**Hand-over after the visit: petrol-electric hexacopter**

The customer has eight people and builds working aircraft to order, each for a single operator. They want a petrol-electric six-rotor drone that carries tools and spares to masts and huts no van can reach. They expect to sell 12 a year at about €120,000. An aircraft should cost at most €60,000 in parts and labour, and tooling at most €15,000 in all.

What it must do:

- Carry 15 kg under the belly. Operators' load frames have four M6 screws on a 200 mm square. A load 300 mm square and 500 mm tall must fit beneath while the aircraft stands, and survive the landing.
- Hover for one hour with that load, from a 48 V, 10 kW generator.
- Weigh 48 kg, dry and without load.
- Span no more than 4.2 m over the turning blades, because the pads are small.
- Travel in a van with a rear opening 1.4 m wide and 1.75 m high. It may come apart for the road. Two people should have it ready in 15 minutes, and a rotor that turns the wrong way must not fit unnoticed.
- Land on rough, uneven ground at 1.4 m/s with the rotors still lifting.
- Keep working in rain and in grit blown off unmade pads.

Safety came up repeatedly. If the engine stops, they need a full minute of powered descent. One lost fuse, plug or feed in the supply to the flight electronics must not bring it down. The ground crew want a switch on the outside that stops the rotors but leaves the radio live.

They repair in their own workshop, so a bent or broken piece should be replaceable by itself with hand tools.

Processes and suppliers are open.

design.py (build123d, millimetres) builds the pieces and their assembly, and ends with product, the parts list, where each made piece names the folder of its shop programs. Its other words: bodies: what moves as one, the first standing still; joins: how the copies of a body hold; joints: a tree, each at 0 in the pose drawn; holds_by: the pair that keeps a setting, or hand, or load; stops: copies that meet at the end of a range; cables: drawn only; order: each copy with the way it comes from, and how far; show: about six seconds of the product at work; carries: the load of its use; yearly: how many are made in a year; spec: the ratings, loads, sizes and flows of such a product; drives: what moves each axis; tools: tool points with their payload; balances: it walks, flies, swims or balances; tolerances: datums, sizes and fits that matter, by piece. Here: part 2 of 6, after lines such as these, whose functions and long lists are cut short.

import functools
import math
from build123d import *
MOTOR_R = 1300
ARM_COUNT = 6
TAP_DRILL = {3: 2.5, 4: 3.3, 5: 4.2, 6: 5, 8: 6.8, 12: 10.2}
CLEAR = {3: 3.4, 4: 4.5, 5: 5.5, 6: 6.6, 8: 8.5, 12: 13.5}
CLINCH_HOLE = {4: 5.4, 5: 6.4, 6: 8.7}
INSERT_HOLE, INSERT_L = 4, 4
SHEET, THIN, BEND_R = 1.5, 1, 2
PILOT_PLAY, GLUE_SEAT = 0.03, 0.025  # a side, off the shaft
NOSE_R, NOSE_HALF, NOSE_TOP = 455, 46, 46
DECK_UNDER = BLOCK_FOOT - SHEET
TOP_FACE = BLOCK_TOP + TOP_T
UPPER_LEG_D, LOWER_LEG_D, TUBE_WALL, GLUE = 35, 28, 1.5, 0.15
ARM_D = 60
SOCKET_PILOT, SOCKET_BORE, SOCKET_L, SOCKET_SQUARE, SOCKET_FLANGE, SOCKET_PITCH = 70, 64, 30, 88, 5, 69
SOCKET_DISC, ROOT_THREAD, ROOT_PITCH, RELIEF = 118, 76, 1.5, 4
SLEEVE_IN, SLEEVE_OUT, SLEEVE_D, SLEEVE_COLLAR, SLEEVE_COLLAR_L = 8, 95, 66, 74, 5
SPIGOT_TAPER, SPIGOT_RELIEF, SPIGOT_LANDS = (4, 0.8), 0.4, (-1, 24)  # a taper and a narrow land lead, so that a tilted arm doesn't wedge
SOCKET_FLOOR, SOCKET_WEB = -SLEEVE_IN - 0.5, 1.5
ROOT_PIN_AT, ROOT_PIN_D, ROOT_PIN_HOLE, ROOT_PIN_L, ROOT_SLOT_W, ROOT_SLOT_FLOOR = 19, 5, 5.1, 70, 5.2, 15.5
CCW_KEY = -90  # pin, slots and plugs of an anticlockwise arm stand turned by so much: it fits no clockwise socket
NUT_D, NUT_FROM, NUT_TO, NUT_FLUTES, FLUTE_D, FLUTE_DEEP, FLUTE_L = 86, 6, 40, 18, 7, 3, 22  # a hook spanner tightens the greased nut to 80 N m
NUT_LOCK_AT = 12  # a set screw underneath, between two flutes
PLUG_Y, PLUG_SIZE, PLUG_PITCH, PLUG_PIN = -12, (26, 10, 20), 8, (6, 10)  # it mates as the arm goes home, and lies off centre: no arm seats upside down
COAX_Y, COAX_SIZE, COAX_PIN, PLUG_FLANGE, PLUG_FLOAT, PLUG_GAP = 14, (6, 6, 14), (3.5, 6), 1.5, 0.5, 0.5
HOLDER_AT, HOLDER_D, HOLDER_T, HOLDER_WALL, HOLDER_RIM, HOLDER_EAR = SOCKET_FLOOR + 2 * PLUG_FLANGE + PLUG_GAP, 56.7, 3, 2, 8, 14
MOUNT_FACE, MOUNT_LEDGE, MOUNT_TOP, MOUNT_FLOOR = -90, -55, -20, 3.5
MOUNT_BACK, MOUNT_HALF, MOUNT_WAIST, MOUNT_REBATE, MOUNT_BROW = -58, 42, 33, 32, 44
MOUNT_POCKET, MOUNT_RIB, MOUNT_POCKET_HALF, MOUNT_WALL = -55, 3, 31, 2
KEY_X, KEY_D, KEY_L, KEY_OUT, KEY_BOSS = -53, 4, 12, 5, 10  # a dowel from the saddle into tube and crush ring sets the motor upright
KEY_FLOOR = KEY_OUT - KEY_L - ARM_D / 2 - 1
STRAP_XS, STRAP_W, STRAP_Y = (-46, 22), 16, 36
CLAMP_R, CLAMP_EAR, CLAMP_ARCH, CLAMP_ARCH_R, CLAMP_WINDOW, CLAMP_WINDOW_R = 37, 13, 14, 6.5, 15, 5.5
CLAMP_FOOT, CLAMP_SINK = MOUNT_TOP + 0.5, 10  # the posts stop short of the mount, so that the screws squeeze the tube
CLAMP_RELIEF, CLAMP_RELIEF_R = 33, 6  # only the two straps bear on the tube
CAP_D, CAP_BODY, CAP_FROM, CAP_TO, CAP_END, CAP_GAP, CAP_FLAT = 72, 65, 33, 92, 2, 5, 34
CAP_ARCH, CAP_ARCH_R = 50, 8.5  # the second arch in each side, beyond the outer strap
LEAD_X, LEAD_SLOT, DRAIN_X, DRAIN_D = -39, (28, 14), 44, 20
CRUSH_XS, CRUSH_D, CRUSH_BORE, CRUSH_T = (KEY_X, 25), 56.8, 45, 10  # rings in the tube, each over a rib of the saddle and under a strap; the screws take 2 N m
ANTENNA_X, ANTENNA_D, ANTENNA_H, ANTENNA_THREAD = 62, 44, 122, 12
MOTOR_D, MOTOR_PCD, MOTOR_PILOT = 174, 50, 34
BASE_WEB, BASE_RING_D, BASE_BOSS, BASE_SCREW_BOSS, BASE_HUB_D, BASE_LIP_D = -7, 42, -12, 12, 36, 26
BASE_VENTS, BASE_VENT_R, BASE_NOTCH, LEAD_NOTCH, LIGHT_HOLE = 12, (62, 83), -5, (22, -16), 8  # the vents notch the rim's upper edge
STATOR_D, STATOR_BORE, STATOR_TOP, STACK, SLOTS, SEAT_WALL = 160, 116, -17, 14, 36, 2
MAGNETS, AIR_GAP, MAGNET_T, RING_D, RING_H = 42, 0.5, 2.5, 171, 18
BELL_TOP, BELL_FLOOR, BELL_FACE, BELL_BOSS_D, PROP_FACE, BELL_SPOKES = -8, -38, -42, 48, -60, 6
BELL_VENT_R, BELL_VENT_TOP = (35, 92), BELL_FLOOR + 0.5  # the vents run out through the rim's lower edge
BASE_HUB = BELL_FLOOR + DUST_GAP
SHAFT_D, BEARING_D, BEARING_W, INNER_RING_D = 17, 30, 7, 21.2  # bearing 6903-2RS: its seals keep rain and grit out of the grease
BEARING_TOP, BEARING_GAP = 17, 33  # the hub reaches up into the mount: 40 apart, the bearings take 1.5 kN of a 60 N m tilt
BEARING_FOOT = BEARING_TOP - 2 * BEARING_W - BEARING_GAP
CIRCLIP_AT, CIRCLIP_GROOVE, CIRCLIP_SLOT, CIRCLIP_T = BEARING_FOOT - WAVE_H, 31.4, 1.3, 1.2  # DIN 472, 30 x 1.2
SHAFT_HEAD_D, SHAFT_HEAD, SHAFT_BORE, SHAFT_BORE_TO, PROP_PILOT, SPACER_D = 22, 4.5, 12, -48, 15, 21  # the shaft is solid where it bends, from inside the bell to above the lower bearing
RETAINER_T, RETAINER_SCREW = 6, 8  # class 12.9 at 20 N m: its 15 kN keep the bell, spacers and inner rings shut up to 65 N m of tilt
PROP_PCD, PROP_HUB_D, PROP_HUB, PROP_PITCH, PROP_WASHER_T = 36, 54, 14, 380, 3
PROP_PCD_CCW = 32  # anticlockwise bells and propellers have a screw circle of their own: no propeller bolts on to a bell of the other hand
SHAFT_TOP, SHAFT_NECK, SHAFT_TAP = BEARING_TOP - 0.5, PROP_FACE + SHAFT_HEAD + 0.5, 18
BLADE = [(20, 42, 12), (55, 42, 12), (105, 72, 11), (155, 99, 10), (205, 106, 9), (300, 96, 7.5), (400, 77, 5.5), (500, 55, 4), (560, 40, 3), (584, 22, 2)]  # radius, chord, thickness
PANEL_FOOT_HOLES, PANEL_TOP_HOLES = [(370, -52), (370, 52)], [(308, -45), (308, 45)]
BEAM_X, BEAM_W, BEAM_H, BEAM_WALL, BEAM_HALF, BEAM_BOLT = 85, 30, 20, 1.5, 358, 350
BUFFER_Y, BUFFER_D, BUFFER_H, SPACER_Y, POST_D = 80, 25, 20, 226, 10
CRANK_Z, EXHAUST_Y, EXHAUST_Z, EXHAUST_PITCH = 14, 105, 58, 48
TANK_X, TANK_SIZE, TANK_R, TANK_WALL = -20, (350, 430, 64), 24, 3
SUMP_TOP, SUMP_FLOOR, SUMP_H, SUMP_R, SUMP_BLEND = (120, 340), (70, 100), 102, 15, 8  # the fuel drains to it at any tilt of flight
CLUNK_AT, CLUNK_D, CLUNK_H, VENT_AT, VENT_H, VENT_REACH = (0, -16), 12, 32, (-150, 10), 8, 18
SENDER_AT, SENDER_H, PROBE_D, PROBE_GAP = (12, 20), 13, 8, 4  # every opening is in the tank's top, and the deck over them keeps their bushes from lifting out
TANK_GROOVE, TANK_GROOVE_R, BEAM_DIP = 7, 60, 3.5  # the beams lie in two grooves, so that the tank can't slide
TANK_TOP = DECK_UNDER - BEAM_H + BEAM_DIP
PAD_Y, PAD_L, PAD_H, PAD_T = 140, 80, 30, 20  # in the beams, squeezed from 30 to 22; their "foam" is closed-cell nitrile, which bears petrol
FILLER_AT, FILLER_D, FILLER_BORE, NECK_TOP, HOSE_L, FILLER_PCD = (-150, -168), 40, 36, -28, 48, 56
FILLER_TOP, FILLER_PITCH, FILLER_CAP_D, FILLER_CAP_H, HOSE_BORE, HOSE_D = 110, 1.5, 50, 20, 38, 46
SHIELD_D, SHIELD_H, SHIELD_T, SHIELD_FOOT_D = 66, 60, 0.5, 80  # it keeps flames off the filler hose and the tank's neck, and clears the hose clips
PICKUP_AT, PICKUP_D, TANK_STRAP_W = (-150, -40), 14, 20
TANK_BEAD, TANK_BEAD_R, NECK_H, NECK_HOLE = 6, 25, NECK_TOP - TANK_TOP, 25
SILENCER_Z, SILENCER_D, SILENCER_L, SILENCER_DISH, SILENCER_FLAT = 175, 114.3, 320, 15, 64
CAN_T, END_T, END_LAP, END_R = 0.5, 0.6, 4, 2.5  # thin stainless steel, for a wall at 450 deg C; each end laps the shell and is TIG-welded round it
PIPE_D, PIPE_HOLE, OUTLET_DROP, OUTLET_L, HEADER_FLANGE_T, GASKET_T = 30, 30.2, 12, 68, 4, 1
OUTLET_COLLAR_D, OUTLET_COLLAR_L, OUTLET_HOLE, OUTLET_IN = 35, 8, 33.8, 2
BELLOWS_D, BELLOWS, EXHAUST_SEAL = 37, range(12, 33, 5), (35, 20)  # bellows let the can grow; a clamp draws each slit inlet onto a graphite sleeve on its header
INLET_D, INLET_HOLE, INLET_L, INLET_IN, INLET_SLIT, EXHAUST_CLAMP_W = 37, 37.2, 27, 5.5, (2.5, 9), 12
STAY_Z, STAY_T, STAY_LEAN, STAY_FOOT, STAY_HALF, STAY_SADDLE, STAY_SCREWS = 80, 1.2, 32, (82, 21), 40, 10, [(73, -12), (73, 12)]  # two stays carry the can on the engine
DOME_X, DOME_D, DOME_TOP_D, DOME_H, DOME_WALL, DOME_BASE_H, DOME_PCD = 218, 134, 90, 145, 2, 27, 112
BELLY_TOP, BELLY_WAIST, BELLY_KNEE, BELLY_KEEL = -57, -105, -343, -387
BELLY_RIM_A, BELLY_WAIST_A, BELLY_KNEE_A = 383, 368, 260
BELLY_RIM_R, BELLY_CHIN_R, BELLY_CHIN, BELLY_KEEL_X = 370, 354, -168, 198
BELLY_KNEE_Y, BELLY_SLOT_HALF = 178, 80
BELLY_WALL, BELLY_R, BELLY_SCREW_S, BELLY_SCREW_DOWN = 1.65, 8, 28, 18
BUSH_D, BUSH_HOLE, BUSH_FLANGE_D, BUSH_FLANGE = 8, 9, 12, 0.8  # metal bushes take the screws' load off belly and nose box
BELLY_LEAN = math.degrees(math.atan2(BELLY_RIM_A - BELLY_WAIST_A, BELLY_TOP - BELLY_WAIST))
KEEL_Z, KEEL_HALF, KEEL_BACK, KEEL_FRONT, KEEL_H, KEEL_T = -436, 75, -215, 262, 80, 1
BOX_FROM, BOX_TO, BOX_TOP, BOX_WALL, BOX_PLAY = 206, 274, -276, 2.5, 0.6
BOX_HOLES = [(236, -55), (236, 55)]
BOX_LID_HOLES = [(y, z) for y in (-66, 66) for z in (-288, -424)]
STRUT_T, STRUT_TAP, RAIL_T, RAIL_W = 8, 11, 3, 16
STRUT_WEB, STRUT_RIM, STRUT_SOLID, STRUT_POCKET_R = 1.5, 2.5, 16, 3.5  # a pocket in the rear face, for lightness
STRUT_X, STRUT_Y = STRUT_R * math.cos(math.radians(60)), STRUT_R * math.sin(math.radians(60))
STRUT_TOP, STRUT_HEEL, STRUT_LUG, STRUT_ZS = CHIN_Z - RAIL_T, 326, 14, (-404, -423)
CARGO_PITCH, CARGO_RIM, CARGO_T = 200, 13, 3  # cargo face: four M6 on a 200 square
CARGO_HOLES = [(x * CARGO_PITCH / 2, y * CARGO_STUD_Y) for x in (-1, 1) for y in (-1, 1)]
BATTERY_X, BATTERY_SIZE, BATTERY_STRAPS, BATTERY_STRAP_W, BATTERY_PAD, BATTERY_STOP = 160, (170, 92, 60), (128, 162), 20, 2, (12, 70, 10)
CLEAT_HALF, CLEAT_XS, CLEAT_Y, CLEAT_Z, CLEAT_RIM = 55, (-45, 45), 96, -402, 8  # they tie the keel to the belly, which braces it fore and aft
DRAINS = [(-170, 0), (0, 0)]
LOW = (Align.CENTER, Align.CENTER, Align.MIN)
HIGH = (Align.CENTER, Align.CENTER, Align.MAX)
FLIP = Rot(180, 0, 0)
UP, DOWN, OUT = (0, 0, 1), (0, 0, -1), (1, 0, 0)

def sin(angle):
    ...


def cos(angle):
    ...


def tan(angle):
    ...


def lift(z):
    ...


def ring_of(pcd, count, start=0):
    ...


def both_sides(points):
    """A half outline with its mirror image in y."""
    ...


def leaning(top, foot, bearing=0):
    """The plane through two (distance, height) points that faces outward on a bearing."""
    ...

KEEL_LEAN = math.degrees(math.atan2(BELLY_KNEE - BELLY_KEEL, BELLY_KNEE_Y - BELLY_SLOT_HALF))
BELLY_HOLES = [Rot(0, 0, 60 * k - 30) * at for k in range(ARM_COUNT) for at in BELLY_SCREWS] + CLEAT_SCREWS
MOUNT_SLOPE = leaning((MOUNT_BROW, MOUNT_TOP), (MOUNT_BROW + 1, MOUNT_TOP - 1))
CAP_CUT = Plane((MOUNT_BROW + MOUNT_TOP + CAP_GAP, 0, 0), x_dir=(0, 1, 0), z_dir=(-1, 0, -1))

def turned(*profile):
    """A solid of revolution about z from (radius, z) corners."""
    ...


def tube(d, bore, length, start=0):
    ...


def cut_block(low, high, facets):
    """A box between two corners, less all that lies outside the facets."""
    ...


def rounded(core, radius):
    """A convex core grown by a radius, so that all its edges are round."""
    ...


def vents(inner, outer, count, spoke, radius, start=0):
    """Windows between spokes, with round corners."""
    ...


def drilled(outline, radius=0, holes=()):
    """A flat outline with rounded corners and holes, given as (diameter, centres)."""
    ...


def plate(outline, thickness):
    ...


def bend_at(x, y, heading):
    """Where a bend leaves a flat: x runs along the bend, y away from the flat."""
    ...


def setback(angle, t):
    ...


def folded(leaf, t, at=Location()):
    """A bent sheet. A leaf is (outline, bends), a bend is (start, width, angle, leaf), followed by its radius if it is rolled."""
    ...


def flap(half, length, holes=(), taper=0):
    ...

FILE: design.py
def make_dome_base():
    with BuildPart() as base:
        add(tube(DOME_D + 4, DOME_D - 2, DOME_BASE_H))
        with PolarLocations(DOME_PCD / 2 + 2.5, 3):
            Box(18, 10, DOME_BASE_H, align=LOW)
        with PolarLocations(DOME_PCD / 2, 3):
            Hole(CLEAR[3] / 2)
    return base.part


def make_dome():
    with BuildPart() as dome:
        Cone(DOME_D / 2, DOME_TOP_D / 2, DOME_H, align=LOW)
        fillet(dome.edges().group_by(Axis.Z)[-1], 7)
        offset(amount=-DOME_WALL, openings=dome.faces().sort_by(Axis.Z)[0])
        with PolarLocations(DOME_PCD / 2 + 2, 3):
            Box(14, 10, 11, align=LOW)
        with Locations(*[Pos(p) * FLIP for p in ring_of(DOME_PCD, 3)]):
            Hole(INSERT_HOLE / 2, INSERT_L + 5)
        Hole(4.25)
    return dome.part


# ---------------------------------------------------------------- belly and keel

def belly_facets():
    facets = [leaning((BELLY_RIM_A, BELLY_TOP), (BELLY_WAIST_A, BELLY_WAIST), 60 * k - 30) for k in range(ARM_COUNT)]
    facets += [leaning((BELLY_RIM_R, BELLY_TOP), (BELLY_CHIN_R, BELLY_CHIN), 60 * k) for k in range(ARM_COUNT)]
    facets += [leaning((BELLY_WAIST_A, BELLY_WAIST), (BELLY_KNEE_A, BELLY_KNEE), bearing) for bearing in (-150, -30, 30, 150)]
    facets += [leaning((BELLY_CHIN_R, BELLY_CHIN), (BELLY_KEEL_X, BELLY_KEEL), bearing) for bearing in (0, 180)]
    for bearing in (-90, 90):
        facets += [leaning((BELLY_WAIST_A, BELLY_WAIST), (BELLY_KNEE_Y, BELLY_KNEE), bearing), leaning((BELLY_KNEE_Y, BELLY_KNEE), (BELLY_SLOT_HALF, BELLY_KEEL), bearing)]
    return facets


def belly_core():
    """The belly's facets, one edge radius inside its skin."""
    return cut_block((-NOSE_R, -NOSE_R, BELLY_KEEL - 2 + BELLY_R), (NOSE_R, NOSE_R, BELLY_TOP + 30), [plane.offset(-BELLY_R) for plane in belly_facets()])


BELLY_SLOT, BELLY_SLOT_R = (KEEL_BACK - 4, BOX_TO + 4), 6


def make_belly():
    with BuildPart() as belly:
        add(rounded(belly_core(), BELLY_R))
        add(rounded(belly_core(), BELLY_R - BELLY_WALL), mode=Mode.SUBTRACT)
        split(bisect_by=Plane.XY.offset(BELLY_TOP), keep=Keep.BOTTOM)
        with BuildSketch(Plane.XY.offset(BELLY_CHIN)):
            with Locations((sum(BELLY_SLOT) / 2, 0)):
                RectangleRounded(BELLY_SLOT[1] - BELLY_SLOT[0], 2 * BELLY_SLOT_HALF, BELLY_SLOT_R)
        extrude(amount=KEEL_Z, mode=Mode.SUBTRACT)
        with Locations(*BELLY_HOLES):
            Hole(BUSH_HOLE / 2, 5)  # wide for the bushes: the shell grows with heat
    return belly.part


LUG_A = BELLY_RIM_A - BELLY_WALL / cos(BELLY_LEAN) + (DECK_UNDER - BELLY_TOP) * tan(BELLY_LEAN)


def lug_leaf():
    """Drawn upside down: it hangs under the deck, with x outward."""
    angle = 90 + BELLY_LEAN
    edge = LUG_A - setback(angle, SHEET)
    down = BELLY_SCREW_DOWN + (DECK_UNDER - BELLY_TOP) / cos(BELLY_LEAN) - BELLY_WALL * tan(BELLY_LEAN) - setback(angle, SHEET)
    tab = flap(BELLY_SCREW_S + 10, down + 8, [(CLINCH_HOLE[4], [(-BELLY_SCREW_S, down), (BELLY_SCREW_S, down)])])
    return drilled(both_sides([(edge, 60), (edge - 18, 60)]), 0, [(CLEAR[4], PANEL_FOOT_HOLES)]), [(bend_at(edge, 0, 0), 2 * BELLY_SCREW_S + 20, angle, (tab, []))]


def make_belly_lug():
    return folded(lug_leaf(), SHEET)


def keel_leaf():
    back = setback(90, KEEL_T)
    half, middle, length, high = KEEL_HALF - back, (KEEL_BACK + back + KEEL_FRONT) / 2, KEEL_FRONT - KEEL_BACK - back, KEEL_H - back
    with BuildSketch() as floor:
        add(drilled(both_sides([(KEEL_FRONT, half), (KEEL_BACK + back, half)]), 0, [(CLEAR[5], CARGO_HOLES), (CLINCH_HOLE[4], BOX_HOLES), (8, DRAINS)]))
        with Locations(*[(x, side * (BATTERY_SIZE[1] / 2 + 1)) for x in BATTERY_STRAPS for side in (-1, 1)]):
            SlotOverall(BATTERY_STRAP_W + 5, 4, mode=Mode.SUBTRACT)
    bends = [(bend_at(KEEL_BACK + back, 0, 180), 2 * half - 2, 90, (flap(half - 1, high), []))]
    for side in (-1, 1):
        screws = [(side * (x - middle), z - KEEL_Z - back) for x in (-STRUT_X, STRUT_X) for z in STRUT_ZS]
        nuts = [(side * (x - middle), CLEAT_Z - KEEL_Z - back) for x in CLEAT_XS]
        bends.append((bend_at(middle, side * half, side * 90), length, 90, (flap(length / 2, high, [(CLEAR[4], screws), (CLINCH_HOLE[4], nuts)]), [])))
    return floor.sketch, bends


def make_keel_tray():
    return folded(keel_leaf(), KEEL_T)


def cleat_leaf():
    """Its leg lies on the tray's wall, with y the height; its flange lies inside the belly."""
    angle, inside = 90 - KEEL_LEAN, KEEL_HALF + KEEL_T
    back = BEND_R * tan(angle / 2)
    top = BELLY_KEEL + (inside - BELLY_SLOT_HALF) * tan(KEEL_LEAN) + BELLY_WALL / cos(KEEL_LEAN) - back
    reach = (CLEAT_Y - BELLY_WALL * sin(KEEL_LEAN) - inside) / cos(KEEL_LEAN) - back
    leg = drilled([(-CLEAT_HALF, CLEAT_Z - CLEAT_RIM), (CLEAT_HALF, CLEAT_Z - CLEAT_RIM), (CLEAT_HALF, top), (-CLEAT_HALF, top)], 0, [(CLEAR[4], [(x, CLEAT_Z) for x in CLEAT_XS])])
    return leg, [(bend_at(0, top, 90), 2 * CLEAT_HALF, angle, (flap(CLEAT_HALF, reach + CLEAT_RIM, [(CLINCH_HOLE[4], [(x, reach) for x in CLEAT_XS])]), []))]


def make_keel_cleat():
    return folded(cleat_leaf(), KEEL_T)


BOX_HALF, BOX_FOOT = KEEL_HALF + BOX_PLAY + BOX_WALL, KEEL_Z - BOX_WALL


def make_nose_box():
    face, middle = Plane.YZ.offset(BOX_TO), (0, (BOX_TOP + BOX_FOOT) / 2)
    with BuildPart() as box:
        with BuildSketch(face):
            with Locations(middle):
                RectangleRounded(2 * BOX_HALF, BOX_TOP - BOX_FOOT, 4)
                RectangleRounded(2 * (BOX_HALF - BOX_WALL), BOX_TOP - BOX_FOOT - 2 * BOX_WALL, 1.5, mode=Mode.SUBTRACT)
        extrude(amount=BOX_FROM - BOX_TO)
        with BuildSketch(face):  # bosses for the lid
            with Locations(*[(y + math.copysign(2.5, y), z + math.copysign(3, z - middle[1])) for y, z in BOX_LID_HOLES]):
                RectangleRounded(16, 16, 2)
        extrude(amount=KEEL_FRONT + 1 - BOX_TO)
        with Locations(face):
            with Locations(*BOX_LID_HOLES):
                Hole(INSERT_HOLE / 2, INSERT_L + 4)
        with Locations(*[(x, y, KEEL_Z) for x, y in BOX_HOLES]):
            Hole(BUSH_HOLE / 2, BOX_WALL + 1)
    return box.part


def box_lid_outline():
    return drilled([(-BOX_HALF, BOX_FOOT), (BOX_HALF, BOX_FOOT), (BOX_HALF, BOX_TOP), (-BOX_HALF, BOX_TOP)], 4, [(CLEAR[3], BOX_LID_HOLES)])


def make_nose_lid():
    return plate(box_lid_outline(), THIN)


def strut_outline():
    """x is the distance from the middle plane, y the height."""
    with BuildSketch() as strut:
        add(drilled([(STRUT_Y + 7, STRUT_TOP), (STRUT_HEEL, STRUT_TOP), (BELLY_KNEE_Y + 2, BELLY_KNEE - 4), (KEEL_HALF, BELLY_KEEL - 8), (KEEL_HALF, KEEL_Z + 3),
                     (BELLY_KNEE_Y + 10, BELLY_KNEE - 31), (STRUT_Y - 6, STRUT_TOP - 26), (STRUT_Y - 6, STRUT_TOP - STRUT_LUG), (STRUT_Y + 7, STRUT_TOP - STRUT_LUG)], 1.5))
    return strut.sketch


def strut_pocket():
    with BuildSketch() as pocket:
        add(strut_outline())
        offset(amount=-STRUT_RIM - STRUT_POCKET_R, kind=Kind.INTERSECTION)
        with Locations((KEEL_HALF + STRUT_SOLID + STRUT_POCKET_R, KEEL_Z)):
            Rectangle(STRUT_Y, STRUT_TOP - 2 * STRUT_SOLID - KEEL_Z, align=Align.MIN, mode=Mode.INTERSECT)
        offset(amount=STRUT_POCKET_R, kind=Kind.ARC)
    return pocket.sketch


def make_keel_strut():
    with BuildPart() as strut:
        extrude(strut_outline(), STRUT_T, dir=UP)
        extrude(lift(STRUT_WEB) * strut_pocket(), STRUT_T, dir=UP, mode=Mode.SUBTRACT)
        with Locations(Pos(STRUT_Y, STRUT_TOP, STRUT_T / 2) * Rot(-90, 0, 0)):
            Hole(CLEAR[4] / 2, STRUT_LUG)
        with Locations(*[Pos(KEEL_HALF, z, STRUT_T / 2) * Rot(0, -90, 0) for z in STRUT_ZS]):
            Hole(4 / 2, STRUT_TAP)
    return strut.part


def make_left_keel_strut():
    with BuildPart() as strut:
        add(make_keel_strut())
        mirror(about=Plane.XY.offset(STRUT_T / 2), mode=Mode.REPLACE)
    return strut.part


def rail_outline():
    return drilled([(-STRUT_X - 8, -8), (STRUT_X + 8, -8), (STRUT_X + 8, RAIL_W - 8), (-STRUT_X - 8, RAIL_W - 8)], 4, [(CLEAR[4], [(-STRUT_X, 0), (STRUT_X, 0)])])


def make_side_rail():
    return plate(rail_outline(), RAIL_T)


def cargo_outline():
    with BuildSketch() as cargo:
        RectangleRounded(CARGO_PITCH + 2 * CARGO_RIM, CARGO_PITCH + 2 * CARGO_RIM, CARGO_RIM)
        RectangleRounded(CARGO_PITCH - 2 * CARGO_RIM, CARGO_PITCH - 2 * CARGO_RIM, 20, mode=Mode.SUBTRACT)
        with GridLocations(CARGO_PITCH, CARGO_PITCH, 2, 2):
            Circle(CLINCH_HOLE[6] / 2, mode=Mode.SUBTRACT)
        with Locations(*CARGO_HOLES):  # flush studs leave the face flat
            Circle(5 / 2, mode=Mode.SUBTRACT)
    return cargo.sketch


def make_cargo_plate():
    return plate(cargo_outline(), CARGO_T)


# ---------------------------------------------------------------- fuel and exhaust

def tank_body(inset):
    """z = 0 is the tank's top."""
    length, width, height = TANK_SIZE
    with BuildPart() as core:  # the sump, one edge radius inside its skin
        for z, size in ((-height + SUMP_R, SUMP_TOP), (SUMP_R - height - SUMP_H, SUMP_FLOOR)):
            with BuildSketch(Plane.XY.offset(z)):
                Rectangle(*[side - 2 * SUMP_R for side in size])
        loft()
    with BuildPart() as tank:
        with Locations((TANK_X, 0, -height / 2)):
            Box(length - 2 * inset, width - 2 * inset, height - 2 * inset)
        fillet(tank.edges(), TANK_R - inset)
        add(rounded(core.part, SUMP_R - inset))
        fillet(tank.faces().filter_by(Plane.XY).sort_by_distance((BEAM_X, 0, inset - height))[0].inner_wires()[0].edges(), SUMP_BLEND + inset)
        with Locations((TANK_X, 0, TANK_BEAD_R - TANK_BEAD)):  # a bead stiffens the top
            Cylinder(TANK_BEAD_R + inset, width, rotation=(90, 0, 0), mode=Mode.SUBTRACT)
        with Locations(*[(side * BEAM_X, 0, TANK_GROOVE_R - TANK_GROOVE) for side in (-1, 1)]):
            Cylinder(TANK_GROOVE_R + inset, width, rotation=(90, 0, 0), mode=Mode.SUBTRACT)
        with Locations((*FILLER_AT, -height / 2)):
            Cylinder(FILLER_D / 2 - inset, NECK_H + height / 2 - inset, align=LOW)
        if inset:  # the melt rounds the neck's root
            fillet(tank.edges().filter_by(GeomType.CIRCLE).sort_by_distance((*FILLER_AT, -inset))[0], inset)
    return tank.part


SUMP_Z = -TANK_SIZE[2] - SUMP_H


def make_fuel_tank():
    with BuildPart() as tank:
        add(tank_body(0))
        add(tank_body(TANK_WALL), mode=Mode.SUBTRACT)
        with Locations((*FILLER_AT, NECK_H)):
            Hole(NECK_HOLE / 2, TANK_WALL + 1)
        with Locations(PICKUP_AT, VENT_AT, SENDER_AT):
            Hole(PICKUP_D / 2, TANK_WALL + 1)
    return tank.part


def pad_outline():
    """x runs along the beam, y down from its web."""
    return drilled([(-PAD_L / 2, 0), (PAD_L / 2, 0), (PAD_L / 2, PAD_H), (-PAD_L / 2, PAD_H)], 2)


def make_tank_pad():
    return plate(pad_outline(), PAD_T)


def tank_strap_leaf():
    """z = 0 is the strap's underside, y runs across the tank."""
    half, flat, reach = TANK_STRAP_W / 2, TANK_SIZE[1] / 2 - TANK_R, TANK_SIZE[1] / 2 + SHEET + BEND_R
    rise = DECK_UNDER - BEAM_WALL - TANK_TOP + TANK_SIZE[2] - TANK_R - setback(90, SHEET)
    foot = flap(half, SPACER_Y + 8 - reach, [(CLEAR[5], [(0, SPACER_Y - reach)])])
    leg = (flap(half, rise), [(bend_at(0, rise, 90), TANK_STRAP_W, -90, (foot, []))])
    return drilled(both_sides([(half, flat), (-half, flat)])), [(bend_at(0, side * flat, side * 90), TANK_STRAP_W, 90, leg, TANK_R) for side in (-1, 1)]


def make_tank_strap():
    return folded(tank_strap_leaf(), SHEET)


FILLER_FOOT, FILLER_FLANGE = NECK_TOP + 4 - TOP_FACE, 3
FILLER_H = FILLER_TOP - TOP_FACE


FILLER_THREAD, FILLER_SEAL, SEAL_SQUEEZE, FILLER_RELIEF = FILLER_D + 2, 2, 0.4, 8


def neck_profile():
    r, bore, flange, thread = FILLER_D / 2, FILLER_BORE / 2, FILLER_PCD / 2 + 6, FILLER_THREAD / 2
    return [(bore, FILLER_FOOT), (r - 1, FILLER_FOOT), (r, FILLER_FOOT + 1), (r, 0), (flange, 0), (flange, FILLER_FLANGE), (thread - 1.5, FILLER_FLANGE),
            (thread - 1.5, FILLER_FLANGE + FILLER_RELIEF), (thread, FILLER_FLANGE + FILLER_RELIEF), (thread, FILLER_H - 1), (thread - 1, FILLER_H), (bore, FILLER_H)]


def make_filler_neck():
    with BuildPart() as neck:
        add(turned(*neck_profile()))
        with Locations(*ring_of(FILLER_PCD, 2, 135)):
            Hole(CLEAR[4] / 2)
    return neck.part


FILLER_FLUTES, FILLER_FLUTE_D = 8, 11
FILLER_FLUTE_R = (FILLER_CAP_D + FILLER_FLUTE_D) / 2 - 1.5


def filler_cap_profile():
    """z = 0 is the floor of its thread, where the seal lies."""
    r, thread, rim = FILLER_CAP_D / 2, FILLER_THREAD / 2, 4 - FILLER_CAP_H
    return [(0, 0), (thread + 0.5, 0), (thread + 0.5, -RELIEF), (thread, -RELIEF), (thread, rim), (r, rim), (r, 2), (r - 2, 4), (0, 4)]


def make_filler_cap():
    with BuildPart() as cap:
        add(turned(*filler_cap_profile()))
        with PolarLocations(FILLER_FLUTE_R, FILLER_FLUTES):
            Hole(FILLER_FLUTE_D / 2)
    return cap.part


def seal_outline():
    with BuildSketch() as seal:
        Circle(FILLER_THREAD / 2 + 0.3)  # it stays in the relief behind the cap's thread
        Circle(FILLER_BORE / 2 - 3, mode=Mode.SUBTRACT)
    return seal.sketch


def make_filler_seal():
    return plate(seal_outline(), FILLER_SEAL)


def make_filler_shield():
    """Spun; z = 0 is the deck's top, and the filler neck passes through its lid."""
    r, bore, foot = SHIELD_D / 2, FILLER_D / 2 + 0.3, SHIELD_FOOT_D / 2
    return turned((r - SHIELD_T, 0), (foot, 0), (foot, SHIELD_T), (r, SHIELD_T), (r, SHIELD_H), (bore, SHIELD_H), (bore, SHIELD_H - SHIELD_T), (r - SHIELD_T, SHIELD_H - SHIELD_T))


def make_silencer_shell():
    """Along z; the inlets face -x."""
    with BuildPart() as shell:
        add(tube(SILENCER_D, SILENCER_D - 2 * CAN_T, SILENCER_L, -SILENCER_L / 2))
        with Locations(*[Pos(-SILENCER_D / 2, 0, side * EXHAUST_Y) * Rot(0, -90, 0) for side in (-1, 1)]):
            Hole(INLET_HOLE / 2, 10)
    return shell.part


def silencer_end_section(grown):
    """Half of the room inside an end, grown by so much. z = 0 is its flat; its skirt rises."""
    r, flat, knee, rim = SILENCER_D / 2 + 0.05, SILENCER_FLAT / 2, SILENCER_DISH - 3, SILENCER_DISH - END_T + END_LAP
    cone = math.degrees(math.atan2(knee, r - flat))
    with BuildSketch() as section:
        Polygon((0, -grown), (flat + grown * tan(cone / 2), -grown), (r + grown, knee - grown * tan(45 - cone / 2)), (r + grown, rim), (0, rim), align=None)
        fillet(section.vertices().filter_by(lambda v: v.X > 1 and v.Y < rim - 1), END_R + grown)
    return section.sketch


def make_silencer_end():
    with BuildPart() as end:
        with BuildSketch(Plane.XZ):
            add(silencer_end_section(END_T))
            add(silencer_end_section(0), mode=Mode.SUBTRACT)
        revolve(axis=Axis.Z)
        with Locations((-OUTLET_DROP, 0)):
            Hole(OUTLET_HOLE / 2)
    return end.part


INLET_Z = SILENCER_Z - SILENCER_D / 2 + INLET_IN - INLET_L
SEAL_AT = BELLOWS[-1] + 3  # up the header
HEADER_L = SEAL_AT + EXHAUST_SEAL[1] + 3


def outlet_profile():
    """z = 0 is the can's end, on which the hollow collar stops."""
    r, collar, spigot = PIPE_D / 2, OUTLET_COLLAR_D / 2, OUTLET_HOLE / 2 - 0.1
    return [(r - THIN, OUTLET_L), (r, OUTLET_L), (r, OUTLET_COLLAR_L), (collar, OUTLET_COLLAR_L - 2), (collar, 0), (spigot, 0), (spigot, -OUTLET_IN),
            (collar - SHEET, -OUTLET_IN), (collar - SHEET, OUTLET_COLLAR_L - 3), (r - THIN, OUTLET_COLLAR_L - 1)]


def make_outlet_pipe():
    return turned(*outlet_profile())


def make_silencer_inlet():
    with BuildPart() as inlet:
        add(tube(INLET_D, EXHAUST_SEAL[0], INLET_L))
        with PolarLocations(0, 2, angular_range=180):
            Box(2 * INLET_D, *INLET_SLIT, align=LOW, mode=Mode.SUBTRACT)
    return inlet.part


def make_exhaust_seal():
    return tube(EXHAUST_SEAL[0], PIPE_D - 0.04, EXHAUST_SEAL[1])


def make_header_pipe():
    r, wall = PIPE_D / 2, 0.8
    folds = [corner for z in BELLOWS for corner in ((r, z), (BELLOWS_D / 2, z + 1), (BELLOWS_D / 2, z + 2), (r, z + 3))]
    return turned((r - wall, 0), (r, 0), *folds, (r, HEADER_L), (r - wall, HEADER_L))


def stay_leaf():
    """Its foot lies on z = 0; its leg points at the can's axis, and ends in a saddle that is welded along both edges."""
    angle, rise, (toe, half) = 90 - STAY_LEAN, SILENCER_Z - STAY_Z - STAY_T / 2, STAY_FOOT
    back, aside, out = setback(angle, STAY_T) - STAY_T / 2 * tan(angle / 2), BEND_R + STAY_T / 2, SILENCER_D / 2 + BEND_R + STAY_T
    reach = math.hypot(out, STAY_SADDLE / 2)
    heel, length = rise * tan(STAY_LEAN) + back, rise / cos(STAY_LEAN) - math.sqrt(reach ** 2 - aside ** 2) - back
    turn = 90 - math.degrees(math.atan2(STAY_SADDLE / 2, out) + math.asin(aside / reach))
    leg = flap(half, length, [(28, [(0, 0.55 * length)])], half - STAY_HALF), [(bend_at(0, length, 90), 2 * STAY_HALF, -turn, (flap(STAY_HALF, STAY_SADDLE), []))]
    return drilled(both_sides([(toe, half), (heel, half)]), 0, [(CLEAR[5], STAY_SCREWS)]), [(bend_at(heel, 0, 180), 2 * half, angle, leg)]


def make_silencer_stay():
    return folded(stay_leaf(), STAY_T)


def header_flange_outline(bore=PIPE_HOLE):
    return drilled(both_sides([(EXHAUST_PITCH / 2 + 8, 6), (9, 20), (-9, 20), (-EXHAUST_PITCH / 2 - 8, 6)]), 6, [(bore, [(0, 0)]), (CLEAR[5], ring_of(EXHAUST_PITCH, 2))])


def make_header_flange():
    return plate(header_flange_outline(), HEADER_FLANGE_T)


def make_header_gasket():
    return plate(header_flange_outline(PIPE_D - 2 * SHEET), GASKET_T)


def baffle_outline():
    with BuildSketch() as baffle:
        Circle(SILENCER_D / 2 - CAN_T - 0.1)
        with Locations(*ring_of(76, 9)):
            Circle(9, mode=Mode.SUBTRACT)
    return baffle.sketch


def make_baffle():
    return plate(baffle_outline(), END_T)


# ---------------------------------------------------------------- arms

def socket_profile():
    bore, thread, pilot, back = SOCKET_BORE / 2, ROOT_THREAD / 2, SOCKET_PILOT / 2 - PILOT_PLAY, SOCKET_FLOOR - SOCKET_WEB
    return [(0, back), (pilot - 0.5, back), (pilot, back + 0.5), (pilot, 0), (SOCKET_DISC / 2, 0), (SOCKET_DISC / 2, SOCKET_FLANGE),
            (thread - 1.5, SOCKET_FLANGE), (thread - 1.5, SOCKET_FLANGE + RELIEF), (thread, SOCKET_FLANGE + RELIEF), (thread, SOCKET_L - 1), (thread - 1, SOCKET_L),
            (bore + 0.8, SOCKET_L), (bore, SOCKET_L - 1.5), (bore, SOCKET_FLOOR), (0, SOCKET_FLOOR)]


def plug_windows():
    """The phase plug and the antenna's plug snap into these, and float a little."""
    with BuildSketch() as windows:
        with Locations((0, PLUG_Y)):
            SlotOverall(*[size + 2 * PLUG_FLOAT for size in PLUG_SIZE[:2]])
        with Locations((0, COAX_Y)):
            Circle(COAX_SIZE[0] / 2 + PLUG_FLOAT)
    return windows.sketch


def socket_flange():
    with BuildSketch() as flange:
        RectangleRounded(SOCKET_SQUARE, SOCKET_SQUARE, 9)
    return flange.sketch


def make_arm_socket():
    with BuildPart() as socket:
        add(turned(*socket_profile()))
        extrude(socket_flange(), SOCKET_L, both=True, mode=Mode.INTERSECT)
        extrude(lift(SOCKET_FLOOR) * plug_windows(), SOCKET_WEB, dir=DOWN, mode=Mode.SUBTRACT)
        with GridLocations(SOCKET_PITCH, SOCKET_PITCH, 2, 2):
            Hole(CLEAR[5] / 2)
        with Locations((0, 0, ROOT_SLOT_FLOOR)):  # the sleeve's pin drops in here and sets the motor upright
            Box(SOCKET_SQUARE, ROOT_SLOT_W, SOCKET_L, align=LOW, mode=Mode.SUBTRACT)
    return socket.part


def sleeve_profile():
    bore, spigot, top = (ARM_D + GLUE) / 2, SOCKET_BORE / 2 - PILOT_PLAY, SOCKET_L + SLEEVE_COLLAR_L
    (taper_l, taper), (first, second), relief = SPIGOT_TAPER, SPIGOT_LANDS, spigot - SPIGOT_RELIEF
    return [(bore, -SLEEVE_IN), (spigot - taper, -SLEEVE_IN), (spigot, taper_l - SLEEVE_IN), (spigot, first), (relief, first), (relief, second), (spigot, second), (spigot, SOCKET_L),
            (SLEEVE_COLLAR / 2, SOCKET_L), (SLEEVE_COLLAR / 2, top), (SLEEVE_D / 2, top), (SLEEVE_D / 2, SLEEVE_OUT - 1), (SLEEVE_D / 2 - 1, SLEEVE_OUT), (bore + 0.5, SLEEVE_OUT), (bore, SLEEVE_OUT - 0.5)]


def make_arm_sleeve():
    with BuildPart() as sleeve:
        add(turned(*sleeve_profile()))
        with Locations(Pos(0, 0, ROOT_PIN_AT) * Rot(0, 90, 0)):
            Hole(ROOT_PIN_HOLE / 2)
    return sleeve.part


def make_plug_holder():
    """Bonded in the tube's mouth; the arm's pin passes through its ears and clocks it."""
    ear_l = ROOT_PIN_AT + HOLDER_EAR / 2 - HOLDER_AT
    with BuildPart() as holder:
        add(tube(HOLDER_D, HOLDER_D - 2 * HOLDER_WALL, ear_l, HOLDER_AT))
        with Locations(*[(0, side * (HOLDER_D + HOLDER_EAR) / 2, HOLDER_AT + HOLDER_RIM) for side in (-1, 1)]):
            Box(HOLDER_D, HOLDER_D, ear_l, align=LOW, mode=Mode.SUBTRACT)
        with BuildSketch(Plane.XY.offset(HOLDER_AT)):
            Circle(HOLDER_D / 2)
            add(plug_windows(), mode=Mode.SUBTRACT)
        extrude(amount=HOLDER_T)
        with Locations(Pos(0, 0, ROOT_PIN_AT) * Rot(0, 90, 0)):
            Hole(ROOT_PIN_HOLE / 2 + 0.1)
    return holder.part


def nut_profile():
    r, thread, lip, seat = NUT_D / 2, ROOT_THREAD / 2, SLEEVE_D / 2 + 0.25, SOCKET_L + SLEEVE_COLLAR_L
    return [(thread, NUT_FROM), (r - 1, NUT_FROM), (r, NUT_FROM + 1), (r, NUT_FROM + FLUTE_L), (r - 2, NUT_FROM + FLUTE_L), (r - 2, NUT_TO - 2), (r - 4, NUT_TO), (lip, NUT_TO), (lip, seat),
            (thread + 0.5, seat), (thread + 0.5, seat - RELIEF - 1), (thread, seat - RELIEF - 1)]


FLUTE_R = (NUT_D + FLUTE_D) / 2 - FLUTE_DEEP


def make_ring_nut():
    with BuildPart() as nut:
        add(turned(*nut_profile()))
        with Locations(lift(NUT_FROM) * FLIP):
            with PolarLocations(FLUTE_R, NUT_FLUTES):
                Hole(FLUTE_D / 2, FLUTE_L + 1)
        with Locations(Pos(0, -NUT_D / 2, NUT_LOCK_AT) * Rot(90, 0, 0)):
            Hole(4 / 2, 8)
    return nut.part


def mount_plan():
    with BuildSketch() as plan:
        with Locations((STRAP_XS[1], 0)):
            Circle(MOUNT_HALF)
            Rectangle(STRAP_XS[1] - MOUNT_BACK, 2 * MOUNT_HALF, align=(Align.MAX, Align.CENTER))
        fillet(plan.vertices().group_by(Axis.X)[0], 9)
    return plan.sketch


MOUNT_SLOTS = [(sum(STRAP_XS) / 2, side * (MOUNT_HALF + MOUNT_POCKET_HALF) / 2) for side in (-1, 1)]
MOUNT_SLOT = (STRAP_XS[1] - STRAP_XS[0] - 12, 8, MOUNT_LEDGE - MOUNT_FACE - 5)
MOUNT_TAP = 18


def mount_rebates():
    """The long screws stand in these."""
    with BuildSketch() as rebates:
        with Locations(*[(MOUNT_REBATE - 60, side * (MOUNT_WAIST + 15)) for side in (-1, 1)]):
            RectangleRounded(120, 30, 5.5)
    return rebates.sketch


def mount_pockets():
    front = STRAP_XS[1]
    with BuildSketch() as pockets:
        with Locations((front, 0)):
            Circle(MOUNT_HALF - MOUNT_WALL)
        with Locations((front + 1 + MOUNT_RIB, 0)):
            Rectangle(MOUNT_HALF, 2 * MOUNT_POCKET_HALF, align=(Align.MIN, Align.CENTER), mode=Mode.INTERSECT)
        with Locations((MOUNT_POCKET, 0)):
            Rectangle(front + 1 - MOUNT_POCKET, 2 * MOUNT_POCKET_HALF, align=(Align.MIN, Align.CENTER))
        with Locations((KEY_X, 0)):
            Circle(KEY_BOSS / 2, mode=Mode.SUBTRACT)
        fillet(pockets.vertices().filter_by(lambda v: abs(v.Y) > 1), 7.5)
    return pockets.sketch


def mount_slots():  # for lightness
    with BuildSketch() as slots:
        with Locations(*MOUNT_SLOTS):
            SlotOverall(*MOUNT_SLOT[:2])
    return slots.sketch


def mount_openings():
    """For the motor's pilot and its leads."""
    with BuildSketch() as openings:
        Circle(MOTOR_PILOT / 2)
        with Locations((LEAD_X, 0)):
            SlotOverall(*LEAD_SLOT, rotation=90)
    return openings.sketch


def make_motor_mount():
    with BuildPart() as mount:
        extrude(lift(MOUNT_FACE) * mount_plan(), MOUNT_TOP - MOUNT_FACE, dir=UP)
        extrude(lift(MOUNT_LEDGE) * mount_rebates(), -MOUNT_LEDGE, dir=UP, mode=Mode.SUBTRACT)
        extrude(lift(MOUNT_FACE + MOUNT_FLOOR) * mount_pockets(), -MOUNT_FACE, dir=UP, mode=Mode.SUBTRACT)
        extrude(lift(MOUNT_FACE) * mount_slots(), MOUNT_SLOT[2], dir=UP, mode=Mode.SUBTRACT)
        extrude(lift(MOUNT_FACE) * mount_openings(), MOUNT_FLOOR, dir=UP, mode=Mode.SUBTRACT)
        split(bisect_by=MOUNT_SLOPE, keep=Keep.BOTTOM)
        Cylinder(ARM_D / 2, 200, rotation=(0, 90, 0), mode=Mode.SUBTRACT)
        with Locations(*[(x, y, MOUNT_FACE) for x, y in ring_of(MOTOR_PCD, 4, 45)]):
            Cylinder(CLEAR[5] / 2, MOUNT_FLOOR, align=LOW, mode=Mode.SUBTRACT)
        with Locations((DRAIN_X, 0, MOUNT_FACE)):
            Cylinder(DRAIN_D / 2, MOUNT_FLOOR, align=LOW, mode=Mode.SUBTRACT)
        with Locations((KEY_X, 0, MOUNT_TOP)):
            Hole(KEY_D / 2, MOUNT_TOP - KEY_FLOOR)
        with Locations(*[(x, y, MOUNT_LEDGE) for x, y in strap_holes()]):
            Hole(5 / 2, MOUNT_TAP)
            Hole(TAP_DRILL[5] / 2, MOUNT_LEDGE - MOUNT_FACE)
    return mount.part


def strap_holes():
    return [(x, side * STRAP_Y) for x in STRAP_XS for side in (-1, 1)]


def make_tip_clamp():
    middle, span = sum(STRAP_XS) / 2, STRAP_XS[1] - STRAP_XS[0]
    with BuildPart() as clamp:
        with BuildSketch(Plane.YZ.offset(middle)):
            Circle(CLAMP_R)
            Rectangle(2 * MOUNT_WAIST, CLAMP_R, align=(Align.CENTER, Align.MIN), mode=Mode.INTERSECT)
            Rectangle(2 * MOUNT_HALF, CLAMP_EAR, align=(Align.CENTER, Align.MIN))
            Rectangle(2 * MOUNT_WAIST, -CLAMP_FOOT, align=(Align.CENTER, Align.MAX))
            Rectangle(ARM_D, -CLAMP_FOOT, align=(Align.CENTER, Align.MAX), mode=Mode.SUBTRACT)
            Circle(ARM_D / 2, mode=Mode.SUBTRACT)
        extrude(amount=(span + STRAP_W) / 2, both=True)
        with BuildSketch(Plane.XZ):
            with Locations((middle, CLAMP_ARCH)):
                RectangleRounded(span - STRAP_W, ARM_D, CLAMP_ARCH_R, align=(Align.CENTER, Align.MAX))
        extrude(amount=MOUNT_HALF, both=True, mode=Mode.SUBTRACT)
        with BuildSketch():
            with Locations((middle, CLAMP_RELIEF - CLAMP_RELIEF_R)):
                SlotOverall(span - STRAP_W, 2 * CLAMP_RELIEF_R)
        revolve(axis=Axis.X, mode=Mode.SUBTRACT)
        with BuildSketch():
            with Locations((middle, 0)):
                RectangleRounded(span - STRAP_W, 2 * CLAMP_WINDOW, CLAMP_WINDOW_R)
        extrude(amount=CLAMP_R, mode=Mode.SUBTRACT)
        with Locations(*[(x, y, CLAMP_R) for x, y in strap_holes()]):
            CounterBoreHole(CLEAR[5] / 2, CLAMP_SINK / 2, CLAMP_R - CLAMP_EAR)
    return clamp.part

def crush_profile():
    r, bore, half = CRUSH_D / 2, CRUSH_BORE / 2, CRUSH_T / 2
    return [(bore + 0.5, -half), (r - 0.5, -half), (r, 0.5 - half), (r, half - 0.5), (r - 0.5, half), (bore + 0.5, half), (bore, half - 0.5), (bore, 0.5 - half)]


def make_crush_ring():
    with BuildPart() as ring:
        add(turned(*crush_profile()))
        with Locations(Pos(0, -CRUSH_D / 2, 0) * Rot(90, 0, 0)):
            Hole(KEY_D / 2 + 0.1, CRUSH_T)
    return ring.part


def cap_profile():
    r, bore = CAP_D / 2, (ARM_D + GLUE) / 2
    return [(bore + 0.5, CAP_FROM), (CAP_BODY / 2, CAP_FROM), (CAP_BODY / 2, CAP_TO - 10), (r, CAP_TO - 10), (r, CAP_TO - 3), (r - 3, CAP_TO), (0, CAP_TO), (0, CAP_TO - CAP_END), (bore, CAP_TO - CAP_END), (bore, CAP_FROM + 0.5)]


def cap_arch():
    with BuildSketch() as arch:
        with Locations((CAP_ARCH, CLAMP_ARCH)):
            RectangleRounded(CAP_ARCH - CAP_FROM + CAP_ARCH_R, ARM_D, CAP_ARCH_R, align=(Align.MAX, Align.MAX))
    return arch.sketch


def make_tip_cap():
    with BuildPart() as cap:
        add(turned(*cap_profile()), rotation=(0, 90, 0))
        split(bisect_by=CAP_CUT, keep=Keep.BOTTOM)
        extrude(Plane.XZ * cap_arch(), CAP_D, both=True, mode=Mode.SUBTRACT)
    return cap.part


def antenna_cap_profile():
    r, bore = CAP_D / 2, (ARM_D + GLUE) / 2
    return [(bore + 0.5, CAP_FROM), (r, CAP_FROM), (r, CAP_TO - 3), (r - 3, CAP_TO), (0, CAP_TO), (0, CAP_TO - CAP_END), (bore, CAP_TO - CAP_END), (bore, CAP_FROM + 0.5)]


def make_antenna_cap():
    with BuildPart() as cap:
        add(turned(*antenna_cap_profile()), rotation=(0, 90, 0))
        split(bisect_by=CAP_CUT, keep=Keep.BOTTOM)
        extrude(Plane.XZ * cap_arch(), CAP_D, both=True, mode=Mode.SUBTRACT)
        split(bisect_by=Plane.XY.offset(CAP_FLAT), keep=Keep.BOTTOM)
        with Locations((ANTENNA_X, 0, CAP_FLAT)):
            Hole(ANTENNA_THREAD / 2, 8)
    return cap.part


ARM_END = MOTOR_R + CAP_TO - CAP_END - NOSE_R


def make_arm_tube():
    """Roll-wrapped, two plies in three at 45 degrees; bought cut and drilled. With its motor it bends at 19 Hz, under the 25 to 30 Hz of a hover, and twists far above them."""
    axis = MOTOR_R - NOSE_R
    with BuildPart() as arm:
        add(tube(ARM_D, ARM_D - 2 * TUBE_WALL, ARM_END + SLEEVE_IN, -SLEEVE_IN))
        with Locations(*[Pos(0, 0, ROOT_PIN_AT) * Rot(0, 0, angle) * Rot(0, 90, 0) for angle in (0, CCW_KEY)]):
            Hole(ROOT_PIN_HOLE / 2)
        for side, x, d in ((-1, KEY_X, KEY_D + 0.1), (1, ANTENNA_X, 8)):
            with Locations(Pos(0, side * ARM_D / 2, axis + x) * Rot(-side * 90, 0, 0)):
                Hole(d / 2, 6)
        with BuildSketch(Plane.XZ):
            with Locations((0, axis + LEAD_X)):
                SlotOverall(*LEAD_SLOT)
        extrude(amount=ARM_D, mode=Mode.SUBTRACT)
    return arm.part


# ---------------------------------------------------------------- motors

STATOR_FOOT = STATOR_TOP - STACK


def base_profile():
    seat, hub, bore, pilot, top, groove = STATOR_BORE / 2 - GLUE_SEAT, BASE_HUB_D / 2, BEARING_D / 2, MOTOR_PILOT / 2 - PILOT_PLAY, BEARING_TOP + 3, CIRCLIP_AT - CIRCLIP_T
    return [(BASE_LIP_D / 2, top), (pilot - 1, top), (pilot, top - 2), (pilot, 0), (seat, 0), (seat + 3, -2.5),
            (MOTOR_D / 2 - 3, -3), (MOTOR_D / 2, -5.5), (MOTOR_D / 2, BASE_WEB),
            (seat + 1.5, BASE_WEB), (seat + 1.5, STATOR_TOP), (seat, STATOR_TOP), (seat, STATOR_FOOT - 0.5), (seat - 0.5, STATOR_FOOT - 1),
            (hub, STATOR_FOOT - 1), (hub, BASE_HUB), (bore + 0.5, BASE_HUB), (bore, BASE_HUB + 0.5),
            (bore, groove), (CIRCLIP_GROOVE / 2, groove), (CIRCLIP_GROOVE / 2, groove + CIRCLIP_SLOT), (bore, groove + CIRCLIP_SLOT), (bore, BEARING_TOP), (BASE_LIP_D / 2, BEARING_TOP)]


BASE_WELL_D = STATOR_BORE - 2 * SEAT_WALL


def base_vents():
    """Between the inner spokes, between the outer ones, and the notches in the rim: each with its depth."""
    with BuildSketch() as inner:
        Circle(BASE_WELL_D / 2)
        Circle(BASE_RING_D / 2, mode=Mode.SUBTRACT)
        with PolarLocations(MOTOR_PCD / 2, 4, 45):
            Rectangle(BASE_WELL_D, 6, mode=Mode.SUBTRACT)
            SlotCenterPoint((-MOTOR_PCD / 4, 0), (0, 0), BASE_SCREW_BOSS, mode=Mode.SUBTRACT)
        fillet(inner.vertices().filter_by(lambda v: not MOTOR_PCD / 2 - 1 < math.hypot(v.X, v.Y) < MOTOR_PCD / 2 + 2), 5.5)
    outer, notches = [vents(BASE_VENT_R[0], r, BASE_VENTS, 6, 5.5, 180 / BASE_VENTS) for r in (BASE_VENT_R[1], MOTOR_D / 2 + 6)]
    return (inner.sketch, BASE_BOSS), (outer, BASE_WEB), (notches, BASE_NOTCH)


def make_motor_base():
    with BuildPart() as base:
        add(turned(*base_profile()))
        add(tube(BASE_WELL_D, BASE_HUB_D, BASE_BOSS - BASE_HUB, BASE_HUB), mode=Mode.SUBTRACT)
        for windows, depth in base_vents():
            extrude(windows, depth, dir=UP, mode=Mode.SUBTRACT)
        with Locations((-STATOR_BORE / 2, 0, LEAD_NOTCH[1])):
            Box(16, LEAD_NOTCH[0], 20, align=LOW, mode=Mode.SUBTRACT)
        with Locations(*ring_of(MOTOR_PCD, 4, 45)):
            Hole(5 / 2)
    return base.part


TOOTH_W, YOKE, SHOE = 5, 4, 2


def make_stator_core():
    with BuildPart() as core:
        with BuildSketch(Plane.XY.offset(STATOR_TOP)):
            Circle(STATOR_BORE / 2 + YOKE)
            with PolarLocations((STATOR_D + STATOR_BORE) / 4, SLOTS):
                Rectangle((STATOR_D - STATOR_BORE) / 2 - 2, TOOTH_W)
            with PolarLocations(STATOR_D / 2, SLOTS):
                Rectangle(2 * SHOE, 11)
            Circle(STATOR_D / 2, mode=Mode.INTERSECT)
            Circle(STATOR_BORE / 2, mode=Mode.SUBTRACT)
        extrude(amount=-STACK)
    return core.part


COIL_FROM, COIL_TO = STATOR_BORE / 2 + YOKE + 0.5, STATOR_D / 2 - SHOE - 0.5


def make_stator_winding():
    with BuildPart() as winding:
        with Locations((0, 0, STATOR_TOP - STACK / 2)):
            with PolarLocations((COIL_FROM + COIL_TO) / 2, SLOTS):
                Box(COIL_TO - COIL_FROM, 10, STACK + 8)
                Box(COIL_TO - COIL_FROM, TOOTH_W, STACK, mode=Mode.SUBTRACT)
        add(tube(2 * COIL_FROM + 5, 2 * COIL_FROM - 1, 5, STATOR_TOP + 2))  # the phase and star rings
    return winding.part


RING_FOOT = STATOR_FOOT - (RING_H - STACK) / 2


def make_magnet_ring():
    face = STATOR_D / 2 + AIR_GAP
    with BuildPart() as ring:
        add(tube(RING_D - 2 * GLUE_SEAT, 2 * (face + MAGNET_T), RING_H, RING_FOOT))
        with Locations((0, 0, STATOR_TOP - STACK / 2)):
            with PolarLocations(face + (MAGNET_T + 0.5) / 2, MAGNETS):
                Box(MAGNET_T + 0.5, 9.5, STACK)
    return ring.part


def bell_profile():
    r, boss, bore, head = MOTOR_D / 2, BELL_BOSS_D / 2, SHAFT_D / 2, SHAFT_HEAD_D / 2 + 0.25
    return [(RING_D / 2 + 0.4, BELL_TOP), (r, BELL_TOP), (r, BELL_FACE + 3), (r - 3, BELL_FACE), (boss + 10, BELL_FACE), (boss, BELL_FACE - 10), (boss, PROP_FACE),
            (head, PROP_FACE), (head, SHAFT_NECK), (bore, SHAFT_NECK), (bore, BELL_FLOOR), (RING_D / 2 - 2.5, BELL_FLOOR), (RING_D / 2 - 2.5, RING_FOOT), (RING_D / 2, RING_FOOT), (RING_D / 2, BELL_TOP - 0.4)]


def bell_vents():
    return vents(*BELL_VENT_R, BELL_SPOKES, 12, 6.5)


def bell_body(pcd):
    with BuildPart() as bell:
        add(turned(*bell_profile()))
        extrude(lift(BELL_VENT_TOP) * bell_vents(), BELL_FACE - BELL_VENT_TOP, dir=UP, mode=Mode.SUBTRACT)
        with Locations(*ring_of(pcd, 4, 45)):
            Hole(5 / 2)
        with Locations(*ring_of(PROP_PCD, 4)):
            Hole(LIGHT_HOLE / 2)
    return bell.part


def make_motor_bell_cw():
    return bell_body(PROP_PCD)


def make_motor_bell_ccw():
    return bell_body(PROP_PCD_CCW)


def shaft_profile():
    r, pilot, end = SHAFT_D / 2, PROP_PILOT / 2 - 0.02, PROP_FACE - 10
    return [(0, SHAFT_TOP), (r - 0.5, SHAFT_TOP), (r, SHAFT_TOP - 0.5), (r, SHAFT_NECK), (SHAFT_HEAD_D / 2, SHAFT_NECK), (SHAFT_HEAD_D / 2, SHAFT_NECK - SHAFT_HEAD),
            (pilot, SHAFT_NECK - SHAFT_HEAD), (pilot, end + 0.5), (pilot - 0.5, end), (SHAFT_BORE / 2, end), (SHAFT_BORE / 2, SHAFT_BORE_TO), (0, SHAFT_BORE_TO)]


def make_motor_shaft():
    with BuildPart() as shaft:
        add(turned(*shaft_profile()))
        with Locations((0, 0, SHAFT_TOP)):
            Cylinder(RETAINER_SCREW / 2, SHAFT_TAP, align=HIGH, mode=Mode.SUBTRACT)
    return shaft.part


INNER_SPACER = (SPACER_D, SHAFT_D + 0.2, BEARING_GAP)
THRUST_SPACER, RETAINER = (SPACER_D, SHAFT_D + 0.2, BEARING_FOOT - BELL_FLOOR), (SPACER_D, CLEAR[RETAINER_SCREW], RETAINER_T)


def make_inner_spacer():
    return tube(*INNER_SPACER)


def make_thrust_spacer():
    return tube(*THRUST_SPACER)


def make_retainer():
    return tube(*RETAINER)


def prop_washer_outline():
    with BuildSketch() as washer:
        Circle(PROP_HUB_D / 2 - 2)
        Circle(PROP_PILOT / 2, mode=Mode.SUBTRACT)
        with Locations(*ring_of(PROP_PCD, 4, 45), *ring_of(PROP_PCD_CCW, 4)):  # turned by 45 degrees, it serves the other hand
            Circle(CLEAR[5] / 2, mode=Mode.SUBTRACT)
    return washer.sketch


def make_propeller_washer():
    return plate(prop_washer_outline(), PROP_WASHER_T)


@functools.cache
def propeller_body(pcd):
    """Carbon, 46 x 15 in; it turns anticlockwise seen from above. z = 0 is the middle of the hub."""
    with BuildPart() as blade:
        for r, chord, thick in BLADE:
            twist = math.degrees(math.atan2(PROP_PITCH, 2 * math.pi * r)) * min(1, (r - BLADE[0][0]) / 135) ** 1.3
            camber = chord / 30 * min(1, (r - BLADE[0][0]) / 135)
            nose, tail = min(chord / 2, 15 + chord / 5), min(chord / 2, 15 + chord / 5) - chord
            with BuildSketch(Plane((r, 0, 0), x_dir=(0, cos(twist), sin(twist)), z_dir=(1, 0, 0))):
                with BuildLine():
                    Spline((tail, 0.4), (tail + 0.35 * chord, camber + 0.36 * thick), (nose - 0.3 * chord, camber + thick / 2), (nose - 0.06 * chord, 0.4 * camber + 0.3 * thick), (nose, 0),
                           (nose - 0.06 * chord, 0.4 * camber - 0.3 * thick), (nose - 0.3 * chord, camber - thick / 2), (tail + 0.35 * chord, camber - 0.36 * thick), (tail, -0.4))
                    Line((tail, -0.4), (tail, 0.4))
                make_face()
        loft()
    with BuildPart() as propeller:
        Cylinder(PROP_HUB_D / 2 + 4, PROP_HUB)
        with PolarLocations(0, 2):
            add(blade.part)
        Hole(PROP_PILOT / 2)
        with Locations(*ring_of(pcd, 4, 45)):
            Hole(CLEAR[5] / 2)
    return propeller.part


def make_propeller_ccw():
    return propeller_body(PROP_PCD_CCW)


def make_propeller_cw():
    with BuildPart() as propeller:
        add(propeller_body(PROP_PCD))
        mirror(about=Plane.XZ, mode=Mode.REPLACE)
    return propeller.part
